**Product: batch ALD line for solar wafers**

**Who needs it, and why**
- Solar cell factories coat one face of each wafer with about 3 nm of aluminium oxide.
- They need a line that takes wafers from cassettes, coats them by atomic layer deposition and returns them to cassettes without anyone touching them.

**Goals**
- At least 20,000 wafers an hour, round the clock.
- A fault in one reaction chamber, or work on its pump, costs at most 30% of output.
- Breakage at most 0.05%.
- Coating temperature settable from 190 to 225 °C, at under 100 Pa.

**Must fit**
- Wafers: M10, 182 mm square, 0.11 to 0.18 mm thick.
- Cassettes: 120 wafers at 4.76 mm pitch, 220 × 220 × 620 mm. Plant vehicles bring them in pairs, 230 mm apart, at 1,260 mm above the floor and fetch them at 440 mm.
- Pump exhaust: ISO-K100 flange. Air and oxygen: 19.05 mm tube ends on the roof.
- Supply: 400 V three-phase, 180 kW.

**Room**
- Floor area with doors shut 17.5 × 7.5 m; clear height 4.5 m, lamps included.
- The hall crane lifts 3.5 t.

**Safety and environment**
- Air-conditioned hall, about 22 °C.
- The precursor, trimethylaluminium (TMA), ignites in air. It comes in 15-litre bottles, one in use and one in reserve. A leak of both must be contained and its fumes drawn off.
- Opening a door or gate to moving parts stops them.

**Making it**
- 60 lines a year.
- The maker is a machine builder with its own sheet-metal, welding and machining shops.
- No moulds or press tools of our own at this volume.

The designer's answer:

## What half an hour must hold

A 3 nm film takes about 25 cycles. With pulses and purges of 2.5, 7, 6 and 8 s that is 25 × 23.5 s = 9.8 min. A carrier loaded with 0.13 mm wafers weighs 56 kg. Heating it to 225 °C takes 56 × 0.9 × 205 = 10.3 MJ, or at best 9.6 min at 18 kW. At most about ten minutes remain for loading, pumping down and venting, so I plan 30 minutes a batch.

At 20,000 wafers an hour, each half-hour must coat 10,000.

## Four tubes, two lanes

| Choice | Taken | Alternative | Why it loses |
|---|---|---|---|
| Chambers | four tubes of 2,880 wafers | three of 3,840 | one tube down costs 33%; the limit is 30% |
| Tube wall | cooled shell round a hot inner chamber | one heated round vessel | its door seal would run at 225 °C, too hot for FKM; its bore is 0.50 m² against under 0.23 m², so more gas to purge |
| Arrangement | side by side at 1,150 pitch, axes 2,040 above the floor | two rows, the lower one at that height | the lower doors rise to 3,170, so the upper axis lies at 3,620 and its raised door reaches 4,750; the limit is 4,500 |
| Loading | two lanes, one suction comb each | one lane | see below |

A comb moves 30 wafers. Exchanging 30 coated for 30 raw ones takes eight reaches of 222 mm at 500 mm/s (3.6 s) and, averaged over the boat's length, about 1.1 m of travel to and from the nearer cassettes at 1 m/s. That is 4.7 s before any starting, stopping or turning over. One lane would have 5.4 s for it; two lanes have 10.8 s each.

## Boats that spare the wafers

A boat has two rows of 240 slots at 2.38 pitch, with two wafers back to back in each slot: 960 wafers. Three boats fill a tube. Two would give 15,360 wafers an hour, which is too few.

Two wafers of 0.18 in a slot of 0.6 leave 0.24 of play. Bevels open the slots to 2.0, and the side combs lean 25° so that the bevels catch an entering wafer. The boat lies on its side while it is filled, so that the comb can slide the wafers in level; they stand on edge and don't sag.

A bought six-axis robot (70 kg, reach 2,150) sets boats on a carrier; the farthest place is 1,841 from its axis. A shuttle takes the carrier to one elevator, which serves all four tubes. Four carriers in and four out each half-hour leave it 225 s a move, and its full 3,600 of travel takes 7.7 s. A paddle on a slide then lowers the carrier onto ledges in the tube and withdraws.

## One stroke shuts two chambers

The gas distributor, a shower plate, rides on four shafts on the tube's door. It meets the hot inner flange first, then slides back 10 while the door closes on its own seal. Four springs of 13.4 N/mm, pressed from 53 to 38, hold it with 4 × 15 × 13.4 = 804 N. A cylinder of bore 100 gives 4.7 kN at 0.6 MPa, and two tie bolts lead that force back into the tube.

Under vacuum the air presses on the door with 0.101 MPa over Ø845, or 57 kN. In 35 mm of aluminium that is about 18 MPa nominal; three times as much at a tapped hole is still far below the 240 MPa yield. The 8 mm cord in a 6.2 groove is squeezed 22.5%.

The shell is 813 × 8, with cooling water round it. By the usual formula for short cylinders it buckles at about 2.5 MPa; water and vacuum together load it with 0.5 MPa. The inner chamber grows 1,558 × 16e-6 × 280 = 7 mm at 300 °C, into a gap of 12.

## Gas that must not meet air or its partner

Precursor and oxidant have separate manifolds, lines and channels in the shower plate, and first meet in the chamber. Each tube has its own pulse valves, traps and 3,600 m³/h pump.

Both TMA bottles stand in an extracted stainless box. Its sill holds 796 × 618 × 78 mm = 38 l, against 30 l of stock. The bottles stand on a grate above that volume.

## Pieces, materials, processes

| Pieces | Material | Process, and what it asks |
|---|---|---|
| Frames | S235 tube | sawn, drilled, welded, powder coated; threads lie in the tube walls |
| Panels, doors | DC01, mostly 1.5 mm | laser cut, folded; door flanges end short of the corners |
| Elevator girder, ram | S235 tube | stress relieved, then seats for rails and racks milled 2 deep |
| Outer tubes | 304L | rolled shell, turned flange, welded |
| Inner chambers | 316L, blackened | folded from 4 mm sheet, welded |
| Shower plates | 316L | channels milled, lids seal-welded |
| Tube doors | 6061 | turned, drilled |
| Boats | 6061, hard anodised | combs slotted, ends laser cut, welded |
| Carriers | 5052, hard anodised | laser cut, folded, welded |
| Suction combs | alumina blades, 6061 manifold | blades machined green, fired and lapped singly, then bonded by their roots; manifold milled |
| Gas lines | 316L tube | bent at radius 38, orbital welded |
| Fence | 6063 profile, polycarbonate | sawn and drilled; panes cut flat for the slots |

None of these needs a mould or press tool of its own. Whether the shops can make 60 lines a year isn't shown; the hours for each have to be worked out.

**Bought:** robots, linear axes, cylinders, pumps, condensing traps, valves, flow controllers, heaters, ozone generator, seals, hinges, latches, switchgear and controls.

## Order of assembly

1. Weld and level the service cabinet; fit gas system and power panel.
2. Set in the tubes, each with its inner chamber; connect traps, valves, pumps and exhaust header.
3. Set the reactor cabinet; hang the tube doors; fit elevator and slides; lay the roof.
4. Set bays, stations, shuttles, robots, loaders and fence.
5. Lay hoses and cables; test with nitrogen before TMA is connected.

## Check against the brief

- **20,000 wafers an hour:** missed with the three carriers and four boats that the design includes. Four tubes alone hold four carriers and twelve boats, and more must be refilled meanwhile. So before release the line must get more than four carriers and twelve boats, and places for them to wait; how many more follows from the times for cooling and refilling. With enough of them the line makes 4 × 2,880 × 2 = 23,040 if a batch turns round in 30 minutes. That isn't shown: a chamber at 300 °C radiates at most about 12 kW to the cold load's 2.2 m², and 6 kW once it is at 225 °C. So heating to 225 °C takes about 18 minutes, not the 9.6 that full power allows, and longer still with wafers of 0.18 mm. Beside 9.8 minutes of cycles that leaves only about 2 for loading, pumping down and venting, so the waiting places must preheat the carriers. Before release the batch time with preheating must be worked out; so must a comb's whole exchange, which has 9.4 s at that rate, and the stops for upkeep in running round the clock. All are then to be tested.
- **One chamber or pump down, at most 30%:** met while the other three run, 25%. Each tube has its own water valve, and each pump its own exhaust valve. Missed while a repair at a tube's mouth, or drawing out an inner chamber, keeps the reactor cabinet open, which stops all four. To keep the other three running, each lane must get its own elevator before release, as a guard at a middle mouth would bar a single one from the tubes beyond; and each mouth needs a way in that is fenced from elevators, shuttles and the neighbouring slides and doors. A layout must show that this fits at 1,150 pitch. Missed too while work at the tail of an outer tube keeps a service door open: the front doors' lock stops the dosing for all four, and the rear door opens only with the main switch off. So before release the outer tails must get hatches in the end wall, as the middle ones have; the layout must show that these fit beside gas box and power panel. None of these changes is in the model yet: it still has the single elevator, three carriers and four boats, and lacks the waiting places with their preheating, the fenced ways in and the outer hatches.
- **Breakage 0.05%:** to be tested.
- **3 nm on one face:** to be tested, over the whole boat and between the paired backs.
- **190 to 225 °C:** to be tested; three heater zones a tube are planned for 170 to 250 °C.
- **Under 100 Pa:** 17 l/min of gas gives 29 Pa at the pump. With the pipework I estimate 44 Pa, filter mesh not counted. To be tested.
- **Wafers, cassettes, exhaust, roof tubes:** met: slots of 0.6 for two 182 mm wafers of up to 0.18; cassette lanes 230 apart, belts at 1,260 and 440; ISO-K100 flange; 19.05 tube ends.
- **180 kW:** met, about 150 kW: heaters 72, pumps 44, lanes 21, the rest about 12. The preheating, not counted here, must fit into the 30 left.
- **17.5 × 7.5 × 4.5 m:** met as drawn, 15.9 × 6.7 × 4.06 m over port guards, console and signal tower. The waiting places and the ways in to the mouths have yet to be fitted into the room.
- **3.5 t lifts:** the heaviest is the reactor cabinet, estimated at 2.8 t even with elevator and slides in it, which leaves 0.7 t for the second elevator and the fencing. To be weighed.
- **TMA leak:** volume met, 38 l for 30 l. The draught is to be tested.
- **Stop on opening:** interlocks on doors and gates and light curtains at the ports do this. To be tested.

Weak spots still open:

- The single elevator stops all four tubes if it fails; with one in each lane, a failure still stops two.
- The comb's reach has only 2 mm to spare; if the tolerances from cassette to boat add up to more, it needs a longer stroke.
- The last 1.6 m of each gas line, inside the outer chamber, has no heater of its own; a heat balance must show that it stays above the bubblers' 18 °C.
- Only about a sixth of the gas is expected to pass between the wafers; whether the pulses still saturate them must be calculated before release.
- Valve and inlet spool must come off before a pump is rolled out.

design.py (build123d, millimetres) builds the pieces and their assembly, and ends with product, the parts list, where each made piece names the folder of its shop programs. Its other words: bodies: what moves as one, the first standing still; joins: how the copies of a body hold; joints: a tree, each at 0 in the pose drawn; stops: copies that meet at the end of a range; couples: gears, screws, belts and cables; followers: pushed along until they touch; springs: their two ends; cables: drawn only; order: each copy with the way it comes from, and how far; show: about six seconds of the product at work; stands: false if it is held, hung or bolted down; mounted: what a wall, door or bench holds; yearly: how many are made in a year; spec: the ratings, loads, sizes and flows of such a product; drives: what moves each axis; tools: tool points with their payload; harnesses: wires and cables with their ends, holds and runs, cut to length. Part 1 of 12:

FILE: design.py
"""Batch ALD line for solar wafers: two lanes of loader, robot and transfer bay feed four reactor tubes, each with its own traps and pump."""

import functools
import itertools
import math
from collections import defaultdict, namedtuple
from contextlib import contextmanager

from build123d import *


LEFT, RIGHT, FRONT, BACK, DOWN, UP = (-1, 0, 0), (1, 0, 0), (0, -1, 0), (0, 1, 0), (0, 0, -1), (0, 0, 1)
BOTH = (-1, 1)
CUT = Mode.SUBTRACT

# ---- The line: x = 0 at the mouths of the transfer bays, y = 0 on the front doors
LINE_DEPTH = 6450
MIDDLE_Y = LINE_DEPTH / 2
LANE_PITCH = 3500
LANE_Y = {side: MIDDLE_Y + side * LANE_PITCH / 2 for side in BOTH}  # side: the way in y that a lane's doors face
LANE_NAME = {-1: "front", 1: "rear"}
TUBE_COUNT, TUBE_PITCH = 4, 1150
TUBE_Y = [MIDDLE_Y + (k - (TUBE_COUNT - 1) / 2) * TUBE_PITCH for k in range(TUBE_COUNT)]
SHUTTLE_Y = {side: MIDDLE_Y + side * TUBE_PITCH for side in BOTH}  # between the slides of two tubes
SHUTTLE_OFFSET = LANE_PITCH / 2 - TUBE_PITCH

# ---- Frames and skin
SKIRT = 130  # floor to the underside of every cabinet
Section = namedtuple("Section", "w h wall")
RAIL, FLUSH_POST, HEAVY_POST = Section(60, 60, 3), Section(60, 80, 3), Section(80, 80, 4)
BEARER, FLAT_BEARER, DEEP_BEARER = Section(60, 60, 6), Section(100, 60, 8), Section(60, 120, 8)
BEAM, COLUMN = Section(160, 80, 8), Section(150, 150, 6)
BAR = RAIL.w
SKIN = 20  # face of the doors to face of the rails
WALL = SKIN + BAR
SHEET, FLAT_SHEET, PANEL_BEND, LONG_FOLD = 1.5, 2, 3, 1500  # doors and long panels are folded on the wider radius
DOOR_DEPTH, DOOR_GAP, ROW_GAP, DOOR_SWING = 18, 4, 3, 105
HINGE_AXIS = (DOOR_GAP / 2, 2.5)  # from the seam, and ahead of the door's face
LONG_HINGE, SHORT_HINGE, HINGE_PIN = 1500, 720, 3
WINDOW_LAP, WINDOW_THICK = 15, 4
HANDLE_HOLE, LATCH_HOLE, LOCK_HOLE, BUTTON_HOLE, SOCKET_HOLE, COUPLING_HOLE = (26, 132), (42, 110), 20, 22, (48, 88), 40
BARB = 0.5
POLE_X, POLE_GAP = (14, 38), 0.8  # a door magnet's face, from the seam and from the shut door
RUNNING_GAP = 0.5  # between the fixed and the moving part of a bought unit
M8_CLEAR, M10_CLEAR, M8_SINK = 9, 11, 18
EYE_BOLT = (12, 1.75, 20)  # thread, pitch and depth of a lifting point

# A door from seam to seam; hand 1: the latch is on the right. Heights are from the floor, openings are (x, height, w, h).
Leaf = namedtuple("Leaf", "width low high hand latch latch_in latch_z locks openings heavy sprung", defaults=((), (), False, False))
# A bought linear axis: it runs along x from 0 to stroke; feet: the places of its pairs of lugs; holes: those of its slider.
Stage = namedtuple("Stage", "stroke width height slider motor feet holes")
STAGE_END, STAGE_LUG, LUG_THICK, LUG_SCREW, SLIDER_THICK = 40, 12, 10, 20, 20


def corners(dx, dy):
    return [(i * dx, j * dy) for i in BOTH for j in BOTH]


def spaced(count, pitch):
    return [(k - (count - 1) / 2) * pitch for k in range(count)]


def circled(count, diameter, start=0):
    angles = [math.radians(start + 360 * k / count) for k in range(count)]
    return [(diameter / 2 * math.cos(a), diameter / 2 * math.sin(a)) for a in angles]


# ---- Wafers, boats and carriers
WAFER = 182  # M10
CASSETTE_PITCH, CASSETTE_HEIGHT, CASSETTE_LANES = 4.76, 620, 230
SLOT_COUNT, SLOT_PITCH, SLOT_WIDTH, SLOT_DEPTH, SLOT_BEVEL = 240, CASSETTE_PITCH / 2, 0.6, 4, 0.7
BOAT_WIDTH, BOAT_LENGTH, BOAT_HEIGHT, BOAT_PLATE = 420, 620, 226, 8
COMB_DEPTH, COMB_THICK, MIDDLE_COMB_DEPTH = 14, 10, 23
COMB_TILT = 25  # the slots beside the wafers lean open: their bevels catch an entering wafer, and their bottoms centre it
TILT_SIN, TILT_COS = math.sin(math.radians(COMB_TILT)), math.cos(math.radians(COMB_TILT))
WAFER_PLAY, WAFER_FOOT = 1, 11
WAFER_Z = WAFER_FOOT + WAFER / 2
WAFER_X = MIDDLE_COMB_DEPTH / 2 - SLOT_DEPTH / TILT_COS + (WAFER + WAFER_PLAY) / 2
SIDE_COMB_X = WAFER_X + (WAFER + WAFER_PLAY) / 2 + (COMB_DEPTH / 2 - SLOT_DEPTH) * TILT_COS + COMB_THICK / 2 * TILT_SIN
SIDE_COMB_Z, FOOT_COMB_Z = 120, WAFER_FOOT + SLOT_DEPTH - COMB_DEPTH / 2
GRIP_X, GRIP_Z, GRIP_HOLE = 175, 60, 16
BAYONET_X, BAYONET_Z, BAYONET_SLOT, BAYONET_SEAT, BAYONET_SHIFT = 100, 211, 16, 8, 26
BOAT_COUNT, BOAT_PITCH = 3, 430
CARRIER_LENGTH, CARRIER_WIDTH, CARRIER_SHEET, CARRIER_RIM = 1340, 650, 4, 40
EAR_Y, EAR_WIDTH, EAR_Z, EAR_REACH = 280, 50, 150, 40
BOAT_RIB, BOAT_NOTCH = (6, 8, 36), (26, 9)
CARRIER_PINS, CARRIER_PIN = [(60, k * 110) for k in BOTH], (20, 8, 7)  # cones on shuttle and paddle: foot, tip and height
BOAT_KG, CARRIER_KG = 15, 56  # both with wafers

# ---- Loaders
LOADER_X0, LOADER_X1, LOADER_WIDTH, LOADER_TOP = -5795, -4090, 2800, 2150
LOADER_HEIGHT, LOADER_MID_Z = LOADER_TOP - SKIRT, (LOADER_TOP + SKIRT) / 2
LOADER_SPAN = LOADER_WIDTH - 2 * WALL
LOADER_DOOR = Leaf(595, SKIRT, LOADER_TOP, 1, LATCH_HOLE, 60, 1030, (223, 2057))
LOADER_WINDOW = (155, 805)
LOADER_WINDOW_DOOR = LOADER_DOOR._replace(width=455, hand=-1, openings=((-40, 1566, *LOADER_WINDOW),))
LOADER_REAR_DOOR = LOADER_WINDOW_DOOR._replace(hand=1, locks=())
PORT_Y, PORT_WIDTH, PORT_LOW, PORT_HIGH = LOADER_SPAN / 4, 730, 370, 2115
GUARD_REACH, GUARD_BAR, GUARD_LOW, GUARD_HIGH = 120, 30, 345, 1350
CONTROL_Y, STOP_Z, PORT_BUTTON_Z, PORT_BUTTONS = 1170, 1600, 1100, spaced(5, 102)
TOWER_IN, TOWER_POLE, LAMP_HEIGHT, LAMP_D = 120, 98, 39, 55
DECK_THICK, DECK_X0 = 8, LOADER_X0 + SKIN + 2
DECK_Z = SKIRT + BAR + DECK_THICK
BELT_Z, BELT_Y, DRUM_D, CONVEYOR_WIDTH = (440, 1260), (-190, -40, 40, 190), 50, 480
CONVEYOR_X, CONVEYOR_LENGTH, CONVEYOR_FEET = -5195, 700, [(-280, -290), (-280, 290)]
PICK_X, PICK_Z, LIFT_DECK_LENGTH = -5045, 1000, 280
LIFT_STAGE = Stage(BELT_Z[1] - BELT_Z[0], 80, 70, 150, 60, (-60, 880), [])
LIFT_REACH, LIFT_DROP, LIFT_COLUMN_HEIGHT = 320, 120, 1100  # port's middle to the slider; belts to the slider's middle
GANTRY_Z, GANTRY_STAGE = 1990, Stage(1560, 80, 70, 150, 60, (0, 1560), [])
COMB_Y, COMB_Z, COMB_LIFT, COMB_REACH, COMB_BACK = -545, 1310, 450, 222, 500  # the reach has 2 to spare
BLADE_COUNT, BLADE_THICK, BLADE_LENGTH, BLADE_WIDTH, MANIFOLD, COMB_BOLTS = 30, 1.4, 150, 60, 40, [(-18, -62), (18, 62)]
COMB_HEIGHT, BLADE_HEEL = 150, (0.8, 24)  # the heel is the stop for the wafer's edge
BLADE_PASSAGE, BLADE_NOSE = 0.7, (4, 0.5)  # the bore also throttles a blade that has no wafer
SUCTION_RING, SUCTION_GROOVE, SUCTION_Z = 46, (4, 0.55), MANIFOLD + BLADE_HEEL[1] + WAFER / 2  # outside; width and depth; round the wafer's centre
BLADE_FACES, GENERATOR_SIZE = [y - BLADE_THICK / 2 for y in spaced(BLADE_COUNT, CASSETTE_PITCH)], (60, 58, 62)
COMB_ROOT, COMB_GALLERY, COMB_FEED, COMB_THREAD = 25, (8, COMB_HEIGHT - 8, 5), 7, (8, 1.25, 14)  # the gallery's width, length and depth
ROLL_HALF, ROLL_X, ROLL_Z, ROLL_SOCKET_X = 45, (-85, 75), (-40, -20), (58, -70)  # the gear case that turns the comb over
GENERATOR_AT, GENERATOR_PORT = (0, -ROLL_HALF, sum(ROLL_Z) / 2), (10, 1, 10)  # thread, pitch and depth
CELL_PANEL_WIDTH, NEST_THICK, NEST_LIP, NEST_PLAY, NEST_Z = 300, 3, 16, 0.4, COMB_Z - BOAT_WIDTH / 2
CASSETTE_BASE, CASSETTE_PLAY, CASSETTE_GUIDE = (220, 15), 0.4, (1, 14, 4)  # a guide's underside, top and flare

# ---- Fence
FENCE_X, FENCE_Y = -1, (60, LANE_PITCH + 60, LINE_DEPTH - 60)
FENCE_PANEL, FENCE_TOP, FENCE_BAR, GATE_BAR = 1895, 2080, 40, 30
FENCE_RAIL_Z = (178, FENCE_TOP - FENCE_BAR / 2)
LOW_RAIL_Z, HIGH_RAIL_Z, MULLION_X = 785, 1043, (852, 1678)
GATE_POST_X, GATE_GAP, GATE_LIFT, GATE_RAIL_Z, KNOB_Z, INTERLOCK_Z = 655, 8, 5, 1100, 1035, 2012
GATE_X = (FENCE_BAR + GATE_GAP + GATE_BAR / 2, GATE_POST_X - FENCE_BAR / 2 - GATE_GAP - GATE_BAR / 2)  # latch stile, pivot stile
FENCE_LOW, FENCE_HIGH = FENCE_RAIL_Z[0] + FENCE_BAR / 2, FENCE_RAIL_Z[1] - FENCE_BAR / 2
GATE_LOW, GATE_HIGH = FENCE_LOW + GATE_LIFT, FENCE_HIGH - GATE_LIFT
PIVOT_STUD, PIVOT_COLLAR, PIVOT_PIN = (8, 1.25, 13), (22, GATE_LIFT - 0.5), (9.9, 34)
GATE_RAILS = [GATE_RAIL_Z + k for k in spaced(3, 875)]
INFILL_X = (GATE_POST_X + FENCE_BAR / 2, FENCE_PANEL - FENCE_BAR)
PROFILE_CORE, PROFILE_SLOT, PANE_THICK, PANE_PLAY, FENCE_FOOT = 7.5, 6.2, 6, 0.3, 15
FOOT_STUD = (12, 1.75, 35)
GATE_STOP_Z, GATE_STOP = 1400, (FENCE_BAR - 2, 100, 30)  # inside each gate, on its latch post
FENCE_POST_X = (FENCE_BAR / 2, FENCE_PANEL - FENCE_BAR / 2)
LONG_FENCE_X = (FENCE_POST_X[0], FENCE_PANEL, FENCE_PANEL + FENCE_POST_X[1])
PANE_X, WINDOW_X = (GATE_POST_X, FENCE_POST_X[1]), (GATE_POST_X, *MULLION_X, FENCE_POST_X[1])
FILLER_WIDTH, FILLER_TOP = -2 * FENCE_PANEL - LOADER_X1 - FLAT_SHEET - 2, 2095

# ---- Robots
ROBOT_X, ROBOT_Z, ROBOT_BOLTS = -2530, 420, corners(230, 230)
FLOOR_PLATE, FLOOR_PLATE_THICK, FLOOR_PLATE_X = 2040, 25, -2570
PEDESTAL_TOP, PEDESTAL_THICK, PEDESTAL_LEGS = 600, 25, corners(130, 200)
WAIST_Z, SHOULDER, LOWER_ARM, ELBOW_RISE, ELBOW_NOSE, FOREARM, WRIST = 200, (150, 355), 940, 165, 260, 1050, 195
ARM_FACE_Y, FLANGE_THICK, BASE_SOCKET_Z = 100, 20, 10
TOOL_BOLTS, TOOL_PIN, TOOL_PILOT = circled(6, 125, 30), (62.5, 0), (79.95, 5)  # ISO 9409-1-125-6-M10
ROBOT_AXES = [((-180, 180), 22, 111, 160), ((-90, 135), 35, 141, 120), ((-160, 75), 14, 141, 120),  # range, motor's N m, gear ratio, degrees a second
              ((-360, 360), 3.2, 120, 225), ((-125, 125), 3.2, 120, 225), ((-360, 360), 3.2, 60, 225)]
GEAR_EFFICIENCY = 0.8
DRESS_PACK = [(-140, 565), (-35, 468), (475, 322), (1160, 365)]  # from the elbow
GRIPPER_ROLL, ROBOT_TUCK = 15, (850, 2030)  # reach and height of the wrist while the robot swings round
CHANGER, CHANGER_BORE, CHANGER_BOLTS = (160, 50), 60, corners(42, 42)
BACK_PLATE, GRIPPER_PLATE, GRIPPER_RAIL, RAIL_Y = (620, 400, 12), (680, 400, 12), (810, 78, 12), 185
RAIL_NOSE, RAIL_SLOT, RAIL_SLOTS = 45, 36, [(0, 360), *((k * x, length) for x, length in ((250, 90), (338, 46)) for k in BOTH)]  # middle and length
GRIPPER_ROOM = CHANGER[1] + BACK_PLATE[2]  # the hoses lie between the two plates, from here on
GRIPPER_FACE = GRIPPER_ROOM + GRIPPER_RAIL[1] + GRIPPER_PLATE[2]
JAW_CYLINDER_X, JAW_STROKE, JAW_THICK, FINGER_LENGTH, FINGER_WIDTH, FINGER_TIP = 290, 40, 12, 248, 36, 8
JAW_BAR, PEG, PEG_Y, JAW_GUSSET, JAW_CORNER = (3, 55), (GRIP_HOLE - 0.5, 7, 2), FINGER_LENGTH - FINGER_WIDTH / 2, (18, 30), 10
JAW_CYLINDER_BOLTS, JAW_BOLTS, JAW_PLATE = [(-85, -20), (-20, 20)], [(-22, 26), (22, 26)], LUG_THICK
KEEPER_Y, KEEPER_STROKE, KEEPER_BAR, KEEPER_GAP = 99, 50, (580, 24, 12), 1  # over the middle of each row of wafers
KEEPER_BODY, KEEPER_LUGS, KEEPER_BOLTS = (62, 25, 83), [(-45, 0), (45, 0)], [(-40, 0), (40, 0)]
KEEPER_Z = PEG_Y + GRIP_Z - WAFER_FOOT - WAFER - KEEPER_GAP - KEEPER_STROKE - KEEPER_BAR[2]  # from the gripper's face to the bar's back
TERMINAL_X, TERMINAL, TERMINAL_SCREWS, HOSE_WINDOW_X = 150, (90, 150, 46), [(-56, 0), (56, 40), (56, -40)], 250
MOTOR_LEAD_Z = 110  # where the motors' leads leave the turret

# ---- Boat stations and shuttles
STATION_X0, STATION_X1, STATION_WIDTH, STATION_OFFSET, TRACK_Z, STATION_PLATE = -1680, -10, 1500, 475, 1035, 8
STATION_LENGTH, STATION_TOP = STATION_X1 - STATION_X0, TRACK_Z - STATION_PLATE
STATION_DOOR = Leaf(STATION_LENGTH / 2 - BAR, SKIRT, STATION_TOP, 1, LATCH_HOLE[::-1], 430, 735, openings=((160, 850, LOCK_HOLE),))
STATION_SWING, STATION_FOOT_X = 95, 640
STATION_BUTTON_Z, STATION_BUTTONS = 985, [group + k for group in spaced(2, 700) for k in spaced(3, 170)]
STATION_STOP = -610  # in the row of the buttons
FASCIA_Z, FASCIA_PROUD, END_RECESS = 885, 6, 40
SHELF_PLATE, CABINET, CABINET_AT, CABINET_BOLTS = (480, 8), (480, 400, 430), (-340, 60), corners(200, 215)  # the robot's controller
END_PAN_X = STATION_X0 + 320
LOAD_X, PARK_X, ELEVATOR_X = -1220, 1650, 3530  # the carrier's middle: at the robot, as it stands, under the elevator
SHUTTLE_TABLE = (1200, 560, 12)

# ---- Transfer bays
BAY_LENGTH, BAY_WIDTH, BAY_TOP = 2455, 2950, 3170
BAY_SPAN, BAY_FLOOR_X = BAY_WIDTH - 2 * WALL, (BAY_LENGTH + SKIN) / 2 + 1
WAIST_SEAM, HEAD_SEAM = 965, 2540
DOOR_WINDOW, WINDOW_Z = (258, 815), 1730
BAY_LOW_DOOR = Leaf(845, SKIRT, WAIST_SEAM, 1, LATCH_HOLE, 78, 545)
BAY_HIGH_DOOR = Leaf(845, WAIST_SEAM, HEAD_SEAM, 1, HANDLE_HOLE, 78, 1485)
BAY_MULLION_X = (BAR + BAY_LOW_DOOR.width, BAR + 2 * BAY_LOW_DOOR.width)
NARROW_DOOR = BAY_LENGTH - BAY_MULLION_X[1]
ISOLATOR_HOLE = (112, 112)
BAY_LOCKED_DOOR = BAY_LOW_DOOR._replace(locks=(285, 885))
BAY_PLAIN_DOOR = BAY_LOW_DOOR._replace(hand=-1)
BAY_NARROW_LOW_DOOR = BAY_LOW_DOOR._replace(width=NARROW_DOOR, hand=-1, locks=(365, 835))
BAY_ISOLATOR_DOOR = BAY_HIGH_DOOR._replace(openings=((-30, WINDOW_Z, *DOOR_WINDOW), (62, 1168, *ISOLATOR_HOLE)))
BAY_WINDOW_DOOR = BAY_HIGH_DOOR._replace(hand=-1, openings=((30, WINDOW_Z + 40, *DOOR_WINDOW),))
BAY_NARROW_DOOR = BAY_HIGH_DOOR._replace(width=NARROW_DOOR, hand=-1, openings=((36, WINDOW_Z, *DOOR_WINDOW),))
BAY_END_SEAM, GUSSET, BAY_FEET_X = 750, 90, (90, 1490, 2365)
MESH_PITCH, MESH_WIRE = (58, 116), 5
FFU_X, FFU_SIZE, FFU_HEIGHT = 1430, (575, 1175), 165  # FFU 1175 x 575
HOIST_X0, HOIST_X, HOIST_STROKE, HOIST_FOOT_Z = 500, 1765, 600, 1940
HOIST_BEAM, COVER_X, COVER_Y, COVER_Z = Section(140, 60, 6), 165 - HOIST_X0, spaced(2, 220), 75  # along the track, and down from the ceiling
COVER_D, COVER_HEIGHT, COVER_ROUND, COVER_WALL, COVER_FLANGE, COVER_SCREWS = 176, 220, 60, 2, 216, circled(3, 200)
HEAD_X, HEAD_THICK, HEAD_SHAFTS, HEAD_WIDTH, HEAD_PRONG = -35 - HOIST_X0, 15, [(y, 36) for y in spaced(2, 220)], 490, (60, 100)
HOIST_SOCKET, LIFT_MOTOR_X = (100 - HOIST_X0, 120, 30), 115
HOIST_STAGE = Stage(1700, 80, 70, 200, 0, (0, 1700), [])
HOIST_BOLTS, HOIST_PLATE, HOIST_ROD = [(0, -55), (0, 55)], (2 * BAYONET_X + 12, 300), 12
SHELF_Z, SHELF_SIZE, SHELF_X = 1480, (900, 700), 2000

# ---- Reactor cabinet
REACTOR_X0, REACTOR_X1, REACTOR_TOP = BAY_LENGTH, 4595, 3800
REACTOR_LENGTH, REACTOR_MID_X = REACTOR_X1 - REACTOR_X0, (REACTOR_X0 + REACTOR_X1) / 2
REACTOR_SPAN, REACTOR_OPENING = LINE_DEPTH - 2 * WALL, REACTOR_LENGTH - 2 * HEAVY_POST.w
REACTOR_LOW_DOOR = BAY_LOW_DOOR._replace(width=REACTOR_OPENING / 2, hand=-1)
REACTOR_LOCKED_DOOR = REACTOR_LOW_DOOR._replace(hand=1, locks=(315, 825), openings=((-236, 685, *SOCKET_HOLE),))
REACTOR_WINDOW_DOOR = BAY_HIGH_DOOR._replace(width=REACTOR_OPENING / 2, hand=-1, openings=((55, WINDOW_Z, *DOOR_WINDOW),))
REACTOR_PLAIN_DOOR = BAY_HIGH_DOOR._replace(width=REACTOR_OPENING / 2)
REACTOR_CONSOLE_DOOR = REACTOR_PLAIN_DOOR._replace(heavy=True)
AISLE = LANE_PITCH - BAY_WIDTH
GABLE_COUNT, ROOF_COUNT = 4, 4
GABLE_WIDTH = (REACTOR_SPAN - AISLE) / 2 / GABLE_COUNT
CONSOLE_WIDTH, CONSOLE_HEIGHT, CONSOLE_DEPTH, CONSOLE_NOSE, CONSOLE_SHEET = 570, 765, 100, (235, 190), SHEET
CONSOLE_SLOPE = math.degrees(math.atan2(CONSOLE_NOSE[1] - CONSOLE_DEPTH, CONSOLE_HEIGHT - CONSOLE_NOSE[0]))
CONSOLE_CABLE, PANEL_SIZE, PANEL_UP, SCREEN_SIZE, SCREEN_UP, KEYS_UP, KEYS = (0, 400, 60), (500, 490), 255, (392, 305), 40, -195, spaced(8, 61)
CONSOLE_STOP = (CONSOLE_WIDTH / 2, 260, 70)  # on the right cheek
SCREEN_PLAY = 1.5  # round the glass, which lies on a bed of silicone
REACTOR_CONSOLE, SERVICE_CONSOLE = (3000, 1095), (5455, 930)  # middle and underside
CROSS_Y, SLEEPER_Z = [MIDDLE_Y + y for y in spaced(3, 2150)], SKIRT + BEAM.h
ROOF_Y, REACTOR_TOWER = [MIDDLE_Y + y for y in spaced(ROOF_COUNT, REACTOR_SPAN / ROOF_COUNT)], (2590, 6300)

# ---- Reactor tubes: z runs inward from the mouth, y up
MOUTH_X, TUBE_Z, BEARER_Z = 4580, 2040, 1470
SHELL_D, SHELL_WALL, SHELL_LENGTH, MOUTH_D, MOUTH_THICK, TAIL_THICK = 813, 8, 1600, 900, 30, 20
BORE_R, TAIL_Z = SHELL_D / 2 - SHELL_WALL, MOUTH_THICK + SHELL_LENGTH
SEAL_D, SEAL_CORD, SEAL_GROOVE = 845, 8, 6.2
DOVETAIL = [(SEAL_D / 2 + r, z) for r, z in ((-3.7, 0), (-6.4, SEAL_GROOVE), (6.4, SEAL_GROOVE), (3.7, 0))]
SADDLE_WIDTH, SADDLE_SHEET, SADDLE_BEND, SADDLE_FOOT, SADDLE_BOLT, SADDLE_TIE = 870, 8, 15, 75, (300, 45), (405, -480)
JACKET_D, JACKET_WALL, JACKET_TURN, JACKET_PORTS, JACKET_HOLE = 837, 4, 20, [(FRONT, 195), (BACK, 1500)], 12.8  # water in low at the mouth, out high at the tail
SPIGOT_D, SPIGOT_WALL, SPIGOT_BEND, SPIGOT_ROUTE = 12.7, 1.6, 26, [(0, 0, 0), (0, 0, 52), (70, 0, 52)]  # for a hose of bore 13
INNER_WIDTH, INNER_HEIGHT, INNER_WALL, INNER_Z, INNER_FLANGE, TAIL_GAP = 678, 338, 4, 60, 12, 12  # the hot chamber grows 7 into the gap
INNER_LENGTH = TAIL_Z - TAIL_GAP - INNER_Z - 2 * INNER_FLANGE
INNER_RIM, INNER_R, INNER_FOOT_X = (720, 392), 390, 170
LEDGE = (45, 60)
# The hood's inner face follows the raised load, so that the gas goes between the wafers: 5 from the boats' end plates, 4 over the wafers.
HOOD_FOOT_Y, HOOD_SIDE_X, HOOD_RIDGE_Y, CEILING_X, CEILING_Y = -48, BOAT_LENGTH / 2 + 5, 140, BOAT_LENGTH / 2 - BOAT_PLATE - 9, 106
HEATER_D, HEATER_TURNS, HEATER_PITCH, HEATER_ZONES, HEATER_STRIP_X = 8, 5, 96, spaced(3, 505), 150
COLD_END_PITCH, COLD_END_OUT, PACKING_D, EARTH_PIN, GLAND_FUNNEL = 24, 90, 90, (0, 32), (22, 16)
COLD_END_SPACERS = (360, 770, 1180)  # the last leaves 380 free before the gland, to bend as the chamber grows
HOOD_D, HOOD_LENGTH, HOOD_THREAD, HEATER_CABLE_D = 180, 220, (PACKING_D, 2, 20), 14.4
LINER_GAP, LINER_SHEET, LINER_BEND, LINER_SLIT = 13, 1, 4, 70
TAIL_SCREWS, TAIL_TAB, WEIR_Z = [(k * (HOOD_SIDE_X - 15), 0) for k in BOTH], (30, 50, 12), 1440
GAS_TUBE, GAS_WALL, GAS_BEND = 12.7, 1.2, 38  # weld end 12.7
GAS_INLETS, GAS_SOCKET, GAS_REST, GAS_SETBACK, GAS_END_Z, GAS_TAILS = [(280, 220), (-280, -220)], (12.8, 25), 22, 3, 1560, (100, 180)  # the hot sockets move 3.3
INLET_SEAL, INLET_GROOVE = (25, 2.5), (2.2, 4.6, 2)  # mean diameter and cord; the dovetail's mouth, floor and depth
EAR_ROOT, EAR_SCREW, EAR_HOLE, MOUNT_THICK = (254, 196), (273, 258), 16, 15
FEEDTHROUGH_AT, GAUGE_AT, PURGE_AT, RELIEF_AT, PURGE_LENGTH, PROBE_D, PROBE_LENGTH = (0, 290), (-150, 300), (0, -300), (-150, -300), 110, 6, 1400
PROBE_AT, PROBE_HOLE, TAIL_PORT, TAIL_EYE = (210, INNER_WALL + PROBE_D - INNER_HEIGHT / 2), 2 * PROBE_D, (20, 1.5), (0, 436, 24)  # the hot hole moves 1.6
TAIL_D, TAIL_LUG = JACKET_D + 2 * JACKET_WALL, 56
DOOR_THICK, DOOR_BEVEL, DOOR_STROKE, DOOR_LIFT = 35, 8, 90, 680
MOUTH_EYE, DOOR_EYE = (0, MOUTH_D / 2, (MOUTH_THICK + SEAL_GROOVE) / 2), (0, MOUTH_D / 2, (DOOR_THICK + DOOR_BEVEL) / 2)
SHOWER_SIZE, SHOWER_THICK, SHOWER_LID, SHOWER_TRAVEL, SHOWER_SHAFTS, SHAFT_D, SHAFT_SLOT = (720, 488), 12, 2, 10, corners(240, 216), 16, (4, 16.4)
SHOWER_RUNS, SHOWER_OUTLETS, SHOWER_GALLERY, SHOWER_BRANCH, SHOWER_CHANNEL, SHOWER_HOLES, LID_WIDTH = spaced(8, 76), spaced(5, 40), 184, 275, (12, 8), (10, 2), 22
SHIELD_SIZE, SHIELD_DEPTH = (560, 480), 10
YOKE_SIZE, YOKE_Z, YOKE_WEB, YOKE_LEAD = (1020, 200, 85), -137, 20, (30, 5)
STUD_LENGTH, STUD_DEPTH, STUD_RELIEF, SHAFT_HEAD, SHAFT_VENT, TOMMY_HOLE = 17, 19, 3, (24, 5), (2.5, 4), (8, 12)
GUIDE_X, GUIDE_Z, GUIDE_D, BUSH_D, DOOR_PIN_X, PRESS_HOLE, PRESS_BOLTS = 415, -180, 30, 38, 300, 30, corners(44.5, 44.5)  # ISO 21287, bore 100
GUIDE_PLAY, DOOR_PLAY = 0.3, 0.6  # the door floats on its pins: it grows with heat, and finds its seat on the flange
TIE_BOLT_X, TIE_BOLT, TIE_LUG, TIE_FORK, TIE_GAP = 470, (20, 1.5), (495, 100, 14), 24, 0.5
LIFT_BARREL, LIFT_CAP, LIFT_ROD, LIFT_STUD = 84, 92, 25, 20
YOKE_CROWN, YOKE_POST = 30, 70
YOKE_POCKETS = [(0, -YOKE_CROWN, 2 * DOOR_PIN_X - YOKE_POST, YOKE_SIZE[1], 16),
                *((k * (DOOR_PIN_X + GUIDE_X) / 2, 0, GUIDE_X - DOOR_PIN_X - YOKE_POST, YOKE_SIZE[1] - 2 * YOKE_WEB, 16) for k in BOTH)]
HEADER_Z, BEARER_LENGTH, DOOR_PIN_LENGTH = 2840, 4650, 185
HOSE_RAIL, HOSE_RAIL_TIES = (50, 60, 4500), (450, 230)  # shelf, apron and length; the ties on each, from a tube's axis

# ---- Insertion slides and elevator
SLIDE_X, SLIDE_BEARER_X = 2620, (2590, MOUTH_X + GUIDE_Z)
SLIDE_STAGE = Stage(1860, 200, 90, 200, 80, [x - SLIDE_X for x in SLIDE_BEARER_X], [])
PADDLE_LIFT, PADDLE_PLATE, PADDLE_BOLTS = 20, (170, 320, 12), corners(65, 45)
TROUGH_X, TROUGH_Y, TROUGH_WIDTH, TROUGH_SHEET, TROUGH_TIES, CHAIN_RISE = (2480, 4300), 150, 50, 2, (3600, 4250), 150
PRONG, PRONG_LENGTH, PRONG_Y = Section(80, 40, 4), 1600, CARRIER_PINS[1][1]
PRONG_X = SLIDE_X + (PRONG_LENGTH - PADDLE_PLATE[0]) / 2 + 8
PADDLE_Z = TUBE_Z - INNER_HEIGHT / 2 + INNER_WALL + LEDGE[1] + PADDLE_LIFT / 2  # top of the raised prongs
GIRDER, GIRDER_Z, GIRDER_LENGTH, RAM = Section(300, 200, 12), 2660, 4500, BEAM._replace(wall=10)
SEAT_SUNK, SEAT_PLAY = 2, 0.1  # the seats of rails and racks are milled after welding, and their edges locate them
WAY_WIDTH, WAY_HEIGHT, WAY_SEAT, BLOCK_HEIGHT, BLOCK_BOLTS = 34, 29, 15, 55, corners(25, 25)  # profile rail, size 35
TROLLEY_SIZE, TROLLEY_LOW = (540, 440, 20), 2370
RAM_FACE_X = ELEVATOR_X - BEAM.h / 2
TROLLEY_X = RAM_FACE_X - BLOCK_HEIGHT
GIRDER_FACE_X = TROLLEY_X - TROLLEY_SIZE[2] - BLOCK_HEIGHT
GIRDER_X = GIRDER_FACE_X + SEAT_SUNK - GIRDER.h / 2
CROSS_WAY_LENGTH, CROSS_WAY_Z, CROSS_WAY_BOLTS, CROSS_RACK_BOLTS, CROSS_BLOCK_Y = 4200, (-110, 110), spaced(53, 80), spaced(34, 125), 200
RACK, PINION_D, CROSS_RACK_Z, RAM_RACK_Y, RAM_PINION_Z = 24, 60, -42, 52, 2435
RAM_LENGTH, RAM_FOOT_Z, RAM_WAY_BOLTS, RAM_RACK_BOLTS, RAM_BLOCK_Z = 1410, 2350, spaced(18, 80), spaced(11, 125), (2440, 2700)
RAM_PINION_Y, BUFFER_D, BUFFER_LENGTH, BUFFER_Z, OVERRUN = RAM_RACK_Y + (RACK + PINION_D) / 2, 50, 40, 40, 10
BUFFER_OUT, STOP_PLATE = BLOCK_HEIGHT - SEAT_SUNK + TROLLEY_SIZE[2] / 2, (80, 20)  # the buffers lie in the trolley's plane, and are struck end on
GEARMOTOR_BOLTS, MOTOR_PILOT, PINION_OUT, PINION_WIDTH = corners(46, 46), 80, 51, 20
ELEVATOR_TRAVEL, ELEVATOR_DROP, ELEVATOR_TOP_Z, HOOK_SHEET, HOOK_LIP, HOOK_BAR = 3600, 900, 2000, 8, (7, 12), 40
HOOK_ASIDE, HOOK_UNDER = EAR_WIDTH + 2 * HOOK_LIP[0] + 6, HOOK_LIP[1] + 5  # how far the hooks stand beside and under the ears on their way in
RAM_SOLE, SPREADER_BOLTS = (220, 176, 20), [(x, 0) for x in (-90, -20, 20, 90)]
SPREADER_LENGTH, SPREADER_Z = CARRIER_LENGTH + EAR_REACH, RAM_FOOT_Z - RAM_SOLE[2]
SHUTTLE_FEET_X = (LOAD_X - 100, BAY_LENGTH - BAR / 2, GIRDER_X)
SHUTTLE_STAGE = Stage(ELEVATOR_X - LOAD_X, 120, 80, 300, 80, [x - LOAD_X for x in SHUTTLE_FEET_X], corners(120, 40))

# ---- Service cabinet
SERVICE_X0, SERVICE_X1, SERVICE_WIDTH, SERVICE_TOP = REACTOR_X1, 7425, 4550, 2585
SERVICE_Y0, SERVICE_SPAN = MIDDLE_Y - SERVICE_WIDTH / 2, SERVICE_WIDTH - 2 * WALL
SERVICE_HEIGHT, SERVICE_MID_Z = SERVICE_TOP - SKIRT, (SERVICE_TOP + SKIRT) / 2
SERVICE_POST_X = [SERVICE_X0 + BAR / 2, (SERVICE_X0 + SERVICE_X1) / 2, SERVICE_X1 - BAR / 2]
SERVICE_BAY = SERVICE_POST_X[1] - SERVICE_POST_X[0] - BAR
LOUVRE_HOLE, SERVICE_WINDOW = (205, 205), (445, 190)
SERVICE_NARROW_DOOR = Leaf(365, SKIRT, SERVICE_TOP, 1, None, 0, 0)
SERVICE_DOOR = Leaf(SERVICE_BAY - SERVICE_NARROW_DOOR.width, SKIRT, SERVICE_TOP, -1, HANDLE_HOLE, 50, 1225,
                    openings=((-164, 2292, *LOUVRE_HOLE), (164, 2292, *LOUVRE_HOLE), (0, 695, *SERVICE_WINDOW)))
SERVICE_REAR_DOOR = SERVICE_DOOR._replace(width=SERVICE_BAY, openings=())
SERVICE_SOCKET, SERVICE_FOOT_X = (5940, 1250), 6420
REAR_STOP, GUARD_LOCK_X = (5800, 1250), SERVICE_POST_X[1] + BAR / 2 + SERVICE_NARROW_DOOR.width
PROBE_PORT, MANWAY_AT, MANWAY = 50, (325, 1200), (420, 1600)  # in the end wall, from a tube's axis: thermocouples are drawn, and the middle tails reached, through these
FLOOR_SHEET, ROOF_SHEET = 4, 3
FLOOR_Z = SKIRT + BAR + FLOOR_SHEET
TANK_AT, TANK_D, TANK_LENGTH, TANK_Z, TANK_BOLTS = (6005, 1300), 165, 970, 110, [(-300, -100), (300, 100)]
LOOP_AT, LOOP_WIDTH, LOOP_HEIGHT, ROOF_PIPE, ROOF_PIPE_WALL = (5820, 1160), 145, 350, 19.05, 1.6
VENT_AT, VENT_HEIGHT, STUBS_AT, STUB_HEIGHT, PIPE_TAIL = (6590, 1460), 425, [(5895, 1160), (6055, 1160)], 260, 90
UTILITY_AT, UTILITY_SIZE = (6150, 1290), (1080, 500, 6)
GLANDS_AT, GLANDS = (6490, 1100), spaced(4, 50)
PLENUM_AT, PLENUM_SIZE, EXTRACT_D = (5940, 2200), (590, 600, 330), 250
RELIEF_OUTLET, RELIEF_HOSE_X, RELIEF_HOLE = (0, -60, 55), SERVICE_POST_X[1] + BAR / 2 + 10.5, 24
RELIEF_WAYS = [(2010, 1440, -70), (2140, 1440, -25), (2100, 1410, -40), (2060, 1380, -55)]  # where each hose rises, its height on the tube bearer, its place round the extract
ROOF_DECK = SERVICE_TOP + ROOF_SHEET + UTILITY_SIZE[2]
STUB_Z = ROOF_DECK - PIPE_TAIL

# ---- Gas box for the TMA, with a steel door of its own behind the service door; water and ozone stand outside it
GAS_X, GAS_WIDTH, GAS_FRONT, GAS_BACK, GAS_TOP, GAS_RIM, GAS_LID, GAS_SILL = 6900, 800, 1000, 1620, 1850, 22, 40, 80  # the bund holds 38 l
GAS_DOOR, GAS_DOOR_SWING = Leaf(GAS_WIDTH + 2 * GAS_RIM, FLOOR_Z, GAS_TOP, -1, (100, 50), 90, 1025, sprung=True), 88
GAS_MID_Y, GRATE_Z = (GAS_FRONT + GAS_BACK) / 2, FLOOR_Z + GAS_SILL + 2
DUCT_START, DUCT_END, DUCT_BEND = (6640, 1720), (6150, 2080), 220  # x and z at the box, x and y at the roof
DETECTOR_AT, DRAUGHT_AT, GAS_INTERLOCK_Z, GUARD_LOCK_TIES = (0, -120), (250, 100), 1700, (1900, 2250)
SLAM_BOLT, SLAM_STROKE, KEEPER_SLOT, KEEPER_IN = (76, 30, 16), 12, (34, 19), 44  # the bolt's reach, width and thickness; the middle of its slot, from the door's face
# A manifold: x along its galleries, y up from the nitrogen gallery, z out of its face
BLOCK_LENGTH, BLOCK_LOW, BLOCK_TOP, BLOCK_THICK, BLOCK_Z = 360, -25, 160, 50, (920, 1360)
STICK_X, TAP_X, BLOCK_SCREWS = spaced(TUBE_COUNT, 80), spaced(2, 160), [(-160, 60), (160, 60)]
CARRIER_BORE, SOURCE_BORE, SOURCE_UP, OUTLET_BORE, OUTLET_UP, WELD_SOCKET, HOSE_PORT = 12, 10, 110, 8, 122, 6, (6.35, 4.6)  # weld end 6.35
GALLERY_Y, GALLERIES = GAS_BACK - BLOCK_THICK / 2, [(0, CARRIER_BORE, ROOF_PIPE), (SOURCE_UP, SOURCE_BORE, GAS_TUBE)]
BLOCK_THREAD, MFC_THREAD = (8, 1.25, 20), (4, 0.7, 9)
MFC_SIZE, MFC_PORTS, MFC_SCREWS, MFC_BORE, C_SEAL = (28.6, 105, 128), (0, 92), spaced(2, 21.8), 4.6, (7.4, 0.6)  # MFC down port
BONNET, BONNET_DEPTH, BOWL_D, BOWL_DEPTH = (36, 1.5, 12), 16, 30, 21
SEAT_D, SEAT_DEPTH, SEAT_BORE, PASSAGE_OFFSET, PULSE_STROKE, ACTUATOR_D, ACTUATOR_TOP, PILOT_UP = 11, 18.5, 6.5, 11, 2, 48, 90, 70
PASSAGES = [(PASSAGE_OFFSET, MFC_PORTS[1] - 4), (0, SOURCE_UP), (-PASSAGE_OFFSET, OUTLET_UP - 5)]  # nitrogen in, source in, out: offset and lower end
ISLAND_Z, ISLAND_SIZE, ISLAND_SCREWS, ISLAND_PORTS = 1255, (260, 70, 60), [(-145, 0), (145, 0)], spaced(2 * TUBE_COUNT, 30)
BUBBLER_X, BUBBLER_Y, BUBBLER_D, BUBBLER_HEIGHT, BUBBLER_NECK, BUBBLER_TIP = (GAS_X, GAS_X + 260), 1150, 220, 440, 45, 570
WATER_AT, SOURCE_TOP, METER_TOP, SELECTOR_TOP, SELECTOR_INLET, SOURCE_HOSE_HOLE = (6255, BUBBLER_Y, FLOOR_Z), 118, 220, 190, -60, (1330, 1230, 70)
UNION_TOP, MODULE_FOOT, MODULE_SCREWS = 40, 70, [(k * 16, 145) for k in BOTH]
CRADLE_D, CRADLE_HEIGHT, CRADLE_SLIT, CRADLE_LUG, CRADLE_POST, CRADLE_SOCKET_Z = 250, 400, 2, (19, 40), (30, 120, 165), 150  # the post's half width, front and back
CRADLE_SCREWS, CRADLE_THREAD, CRADLE_CABLE_X = [(k * 120, z) for k in BOTH for z in (80, 320)], (8, 1.25, 15), 7180
HEAT_UNIT_AT, HEAT_UNIT, HEAT_UNIT_BOLTS, HEAT_SOCKET_Z, HEATING_HOLE = (GAS_X, 1720), (320, 140, 300), corners(175, 45), (90, 160, 230), (19, 16)
OZONE_AT, OZONE_SIZE, OZONE_BOLTS = (6040, 1470), (600, 260, 520), corners(320, 100)
OZONE_OUT, OZONE_SPILL, OXYGEN_IN, DESTRUCTOR_OUT = (260, 10), (100, -50), (-70, 400), (80, 130)
OZONE_WATER_X, OZONE_WATER_Z, OZONE_NIPPLE, FEED_HOLE, FEED_RISE, SOURCE_JOG_Y = (-240, -160), 120, 18, 20, 180, 1300
SOURCE_RISER, NITROGEN_DROP, OXYGEN_DROP, LINK_REACH, VENT_RISER_X, VENT_RISER_Y = 6640, (6400, 2390), (6445, 2420), 80, 6530, 1660
LINE_REST_AT, LINE_REST_SIZE = (GAS_X + sum(STICK_X[2:]) / 2, 3700), (150, 40, 3)

# ---- Air and water headers: they lie across the service cabinet's floor
MAIN, MAIN_LENGTH, MAIN_Z, MAIN_PLATE = Section(70, 50, 5), 4360, 260, (260, 100, 6)
AIR_X, SUPPLY_X, RETURN_X = (4790 + x for x in spaced(3, 90))
MAIN_TAP_Y, MAIN_INLET_Y, MAIN_TAP, MAIN_INLET, SITE_HOLE = 415, -2050, (20, 1.5), (33, 2), (5100, 70)
WATER_VALVE_TOP, HOSE_TAIL, HOSE_BARBS = 90, (13, 9.5), (3, 14.6, 8)  # outside and bore of a tail for the water hoses; count, crest and pitch of its barbs
VALVE_BLOCK, FLOW_SWITCH, AIR_UNIT_TOP, AIR_DROP_Y, AIR_INSERTION = (70, 130, 110), (45, 50), 260, 1045, 24
DISTRIBUTOR_TOP, DISTRIBUTOR_BORE, DISTRIBUTOR_PORTS = 50, 5, spaced(3, 24)  # the middle port feeds the gas box, the outer ones the robots
HOSE_HOLE = (330, 250, 80)  # from a tube's axis, height, diameter
HOSE_BRIDGE_X, GAS_BRIDGES, TIE_SLOT = (5400, 6500, 7200), [(5400, 2450), (6500, 2150)], (12, 6, 24)  # a slot's sizes, and the pitch of a pair

# ---- Pump station
FORELINE_D, DROP_D, EXHAUST_D, PIPE_WALL, FORELINE_END = 159, 133, 108, 3, 8285
ISO_100, ISO_THICK, ISO_WEB = (130, 102), 12, 3.9  # ISO-K100 flange: outside and recess
NW_125, NW_160, NW_RIM, NW_GRIP = (161, 127), (190, 153), 7, 9  # flanges with a back of 15 degrees, for V-band clamps
CLAW_GROOVE = (7.5, 2.5, 2)  # its flanks from the rim, and its depth
KF_50, KF_RIM, KF_RECESS, KF_SLOPE, KF_Z = (75, 52.2, 57), 3, 2.5, math.tan(math.radians(15)), 968  # outside, recess and tube
V_SLOPE, V_GRIP, V_CLEAR, LID_BEVEL = math.tan(math.radians(20)), 12, 2, 5  # the backs of the trap's flange and of its lid's rim
POT_X, POT_D, POT_TOP, POT_NECK = 7930, 380, 920, 50
TRAP_X, TRAP_D, TRAP_WALL, TRAP_LOW, TRAP_HIGH, TRAP_DOME, TRAP_RIM = 8495, 480, 4, 165, 1115, 110, 520
TRAP_BASE, TRAP_FLANGE, TRAP_SEAL_D, TRAP_CORD, TRAP_GROOVE, TRAP_GROOVE_WIDTH, TRAP_OUTLET_X = 12, 16, 497, 5.3, 4, 7, 125
TRAP_FLOOR, TRAP_INLET = TRAP_LOW + TRAP_BASE, 100
LID_CROWN, LID_SHOULDER, LID_RADII = 90, 62, (450, 70, 8)  # radii of crown, knuckle and rim, on the inner face
BLEED_Z, BLEED_D, NIPPLE, POT_WATER_Z, PUMP_WATER_X, PUMP_WATER_Z = 260, 14, 35, (250, 400), 9000, (400, 150)
LINK_Z, LINK_X, HATCH_Z, HATCH_SIZE, HATCH_CORNER, HATCH_OUT = 330, 8175, 635, (160, 820), 20, 280
OUTLET_D, OUTLET_Z, VALVE_X, VALVE_LEG, VALVE_SEAT, VALVE_STROKE = 140, 1485, 9345, 138, -95, 50
PUMP_X0, PUMP_X1, PUMP_WIDTH, PUMP_LOW, PUMP_TOP, PUMP_DISPLAY = 8890, 9780, 500, 88, 800, (9403, 632)
RISER_X, RISER_Y, RISER_D, EXHAUST_Z, EXHAUST_Y, SIGHT_Y, SIGHT_D = 9890, -200, 60, 1285, (1170, 5400), 60, 50
TRUNK, TRUNK_Y, TRUNK_X, TRUNK_TOP = Section(100, 60, 2), 1850, 9630, 2265

# ---- Drive plates and cable ways. On a plate x runs across, y up from the floor of the hall; in a lane y runs from its axis toward the aisle.
PLATE_SHEET, PLATE_THREAD, TIE_HOLE, CABLE_HOLE, CHAIN_SPAN, CHAIN_SPARE = 3, (5, 0.8), 7, 50, 170, 100
SERVO_MODULE, SERVO_SOCKET_Z, SERVO_SCREWS, REACTOR_AXES, LANE_AXES = (55, 240, 190), 110, corners(180, 130), 6, 8
DRUM_CARD, DRUM_CARD_SCREWS, DRUM_OUTPUTS, RJ45_DEPTH = (210, 120, 70), [(-80, 70), (80, -70)], spaced(6, 30), 14
POWER_PLATE_AT, POWER_PLATE, POWER_RACK_AT, POWER_TIE_Z, POWER_SLOT, HOSE_ARCH = (6815, 5248), (1100, 230), (200, 1000), 560, (400, 140, 120), 300
LANE_PLATE_Y, LANE_PLATE, LANE_RACK_AT, DRUM_CARD_AT, LANE_TIE_Z, LANE_END_TIE = 1160, (1000, 40), (-180, 860), (260, 800), 430, (450, 300)
CABLE_Y, CABLE_TIE_X, SLIDE_CABLE_X, SLIDE_TIE_Y = 5140, (6200, 5500), 5000, (4700, 4100, 3500, 2950, 2350, 1800)
TRAY_SIZE, TRAY_TIES, TRAY_ROWS, CHAIN_TROUGH = (260, 16), spaced(4, 520)[::-1], 90, (40, 160, 2)
COLUMN_TIE_Z, GIRDER_TIES, TROLLEY_CABLE_Y, TROLLEY_TIE_Z, TROLLEY_HOLE_Z, CHAIN_BRACKET = (650, 1450, 2250), (1750, 1100, 450, -230), -110, (2760, 2570), 2420, (60, 4)
SHUTTLE_HOLE_X, SHUTTLE_TIES, TIE_MOUNT = LOAD_X - 300, range(0, 4800, 950), 10
APRON_HOLE_Y, BAY_POST_TIE_Z, LINTEL_TIES, HOIST_CHAIN = 1050, (1250, 1800, 2300, 2830), spaced(4, 700), (100, 48)
FLOOR_DUCT_X, DUCT_TIE_IN, DECK_HOLE, DECK_ENTRY_X, DECK_CABLE_X, DECK_TIES = (-4160, -1450), 60, (-4350, 220, 120), -4640, -4820, spaced(3, 700)[::-1]
FLOOR_DUCT_Y, LIFT_SOCKET_X, LIFT_SOCKET_Z = (FLOOR_PLATE + TRUNK.w) / 2, spaced(2, BEAM.w + 7), 90
LIFT_TIE_Z, LIFT_CHAIN_Z, LOADER_POST_TIE_Z, GANTRY_CHAIN, MAST_CABLE_X, MAST_TIE_Y = (550, 1100), -50, (600, 1150, 1700), (-68, 60), 70, 400
FEED_Y, SIGNAL_Y = ({side: MIDDLE_Y + side * (CABLE_Y - k * TRAY_ROWS - MIDDLE_Y) for side in BOTH} for k in (1, 2))
FEED_X, SIGNAL_X, OZONE_CABLE_X, VALVE_CABLE_X, FLOOR_TIE_X = 5190, 5280, 7110, 4695, (6800, *CABLE_TIE_X)

VALVE_TIE_Y, OZONE_SOCKET_Z, OZONE_TIE = [y + MAIN_TAP_Y - 400 for y in TUBE_Y], 260, (6700, 2020)
ROOF_TRAY_X, ROOF_TRAY_Y, ROOF_TRAY, TRAY_NOTCH = 6880, (SERVICE_Y0 + SKIN + BAR / 2, POWER_PLATE_AT[1] - PLATE_SHEET), (500, 85), (1045, 1260, 20)
ROOF_TRAY_Z, SENSOR_LANE, HEATER_LANE, PUMP_LANE, MAINS_LANE = SERVICE_TOP - BAR - ROOF_TRAY[1], 6690, 6880, 6990, 7085
DROP_OUT, DROP_Y, ROOF_TIE_Y = (60, 240), [y + 50 for y in TUBE_Y], [y + k for y in TUBE_Y for k in (-350, 230)][::-1]
PUMP_DROP_Y, GAS_DROP_Y, HEATER_TIE_X, GAS_ENTRY = 2100, 1300, 6770, (-130, 30)
TRUNK_TIES, TRUNK_POST_TIES, TRUNK_MOUTH_Z = (-1040, 850), (780, -680), 280
PUMP_TRAY_X, PUMP_TRAY, PUMP_TIE_Z, PUMP_TIE_Y, PUMP_SOCKET_Y, PUMP_SOCKET_Z = 8825, (90, 55), 30, [y + k for y in TUBE_Y[1:] for k in (-600, -400)], 110, (400, 620, 700)
REACTOR_RAIL_TIES, REACTOR_POST_TIES, HEAD_RAIL_TIES = (2150, 2900), spaced(5, 700), (-800, -300, 300, 800)
BAY_FLOOR_TIE_X, BAY_MOUTH_TIES, BAY_MOUTH_X, BAY_RAIL_TIES, BAY_PLUG_X = (600, 1350, 2100), (750, 300, -400, -1150), 200, (-900, -100, 350), 2330
LOADER_CORNER_TIES, LOADER_RAIL_TIES, PORT_CABLE_X, PORT_TIES, GATE_CABLE_Z = spaced(3, 700), (-550, 150, 730), -5745, (280, 1080), 1850

# ---- Switchgear and controls. Units stand on the face of their bars or rail; sizes are width and depth.
BUSBAR, BUSBAR_AT, BUSBAR_FACE, BUSBARS = (940, 20, 5), (-64, 1800), 35, spaced(4, 60)  # 60 mm busbar system: PE, L3, L2, L1
SUPPORT_X, SUPPORT_SCREWS, ADAPTER_HEIGHT, ADAPTER_THICK, FEEDER_PITCH, TERMINAL_Z, TERMINAL_PITCH = (-240, 165), [(0, -125), (0, 125)], 260, 25, 54, 45, 10
BREAKERS_X, MAIN_SWITCH_X, PUMP_STARTERS_X, HEATER_FEEDERS_X, MAIN_POLES = -390, -150, 40, 290, spaced(4, 35)
MAIN_HANDLE_X = POWER_PLATE_AT[0] - MAIN_SWITCH_X - MAIN_POLES[2]
ZONE_RACK_AT, ZONE_MODULE, ZONE_SCREWS, EARTH_STUD_AT, EARTH_FACE = (240, 2200), (105, 200, 160), corners(190, 110), (-300, 2100), 8
PLATE_WINDOW, PLATE_EXIT = (POWER_PLATE_AT[0] - ROOF_TRAY_X, 2450, ROOF_TRAY[0], 100), (-390, 400, 260, 120)
MAINS_D, MAINS_TIE, PUMP_TIE = 15.1, (-190, 2280), (-50, 2200)
SENSOR_RISER, FEED_RISER, SIGNAL_RISER = ([(x, z) for z in heights] for x, heights in ((495, (1750, 2250)), (-495, (1450, 720)), (-320, (1120, 620))))
UPPER_ROW, LOWER_ROW = ([(x, z) for x in places] for z, places in ((1600, (-120, 60, 290)), (1250, (90, -240))))
DIN_RAIL, DIN_SCREWS, RAIL_UNIT, CONTROL_RAIL_Z, LANE_RAIL_Z = (900, 35, 7.5, 1), [(-430, 0), (0, 0), (430, 0)], 110, 1430, 550  # top-hat rail TH 35 x 7.5
SUPPLY_UNIT, FUSE_UNIT, CONTROLLER, SAFETY_UNIT, LANE_BREAKER, LANE_STATION = (110, 140), (96, 90), (360, 100), (90, 110), (108, 75), (168, 90)
CONTROL_RAIL_X, LANE_RAIL_X, LANE_LINK_TIES = (-390, -275, -30, 195, 350), (-392, -278, 365), [(-130, 660), (130, 660)]
GROUP_FEEDS = {"gas and ozone buses": -36, "gauges and zone bus": -18, "purge valves and valve bus": 15}  # the controller's supply groups, and their terminals' heights over the rail
SAFETY_FEED_TIES = [(x, CONTROL_RAIL_Z + 85) for x in (-150, 40)]
LIMITER_BOARD, DOSING_BOARD, BOARD_THICK, BOARD_LIFT = (170, 107), (240, 107), 1.6, 12
DOSING_AT, DOSING_FEET, GAS_WALL_TIES = (100, 1725), [(-80, 0), (80, 0)], {k: [(k * 375, z) for z in (1560, 1180)] for k in BOTH}
FIELD_BOX, FIELD_BOX_X, FIELD_BOX_SCREWS, FIELD_PORTS = (180, 60, 32), -5500, corners(70, 40), spaced(4, 36)
CURTAIN, CURTAIN_Z, CURTAIN_SCREWS = (28, 30), (PORT_LOW, LOADER_TOP - BAR - 10), [(0, -740), (0, 740)]
INTERLOCK_SIZE, INTERLOCK_SCREWS, INTERLOCK_THREAD, BAY_INTERLOCK_X = (86, 36, 26), spaced(2, 64), (4, 0.7, 6), (BAY_MULLION_X[0], BAY_MULLION_X[1] + 200)
LOADER_INTERLOCK_X = [LOADER_X0 + BAR + x for x in (LOADER_DOOR.width, 2 * LOADER_DOOR.width + 170)]

# ---- Materials and finishes
S235, DC01, SS304, SS316 = "mild steel S235", "steel DC01", "stainless steel 304L", "stainless steel 316L"
AL6061, AL6063, AL5052 = "aluminium 6061-T6", "aluminium 6063-T6", "aluminium 5052-H32"
WHITE, GREY, RED, BLACK = "#f2f2f2 paint", "#b4b5b8 paint", "#e0262b paint", "#1c1c1e plastic"
HARD_ANODISED, BLACK_CERAMIC = "dark grey anodised aluminium", "blackened steel"  # both take up and give off heat well: emissivity 0.85
STAINLESS, ALUMINIUM, STEEL, SMOKED = "stainless steel", "aluminium", "steel", "dark grey clear"


# ======== The list of pieces

PIECES = {}
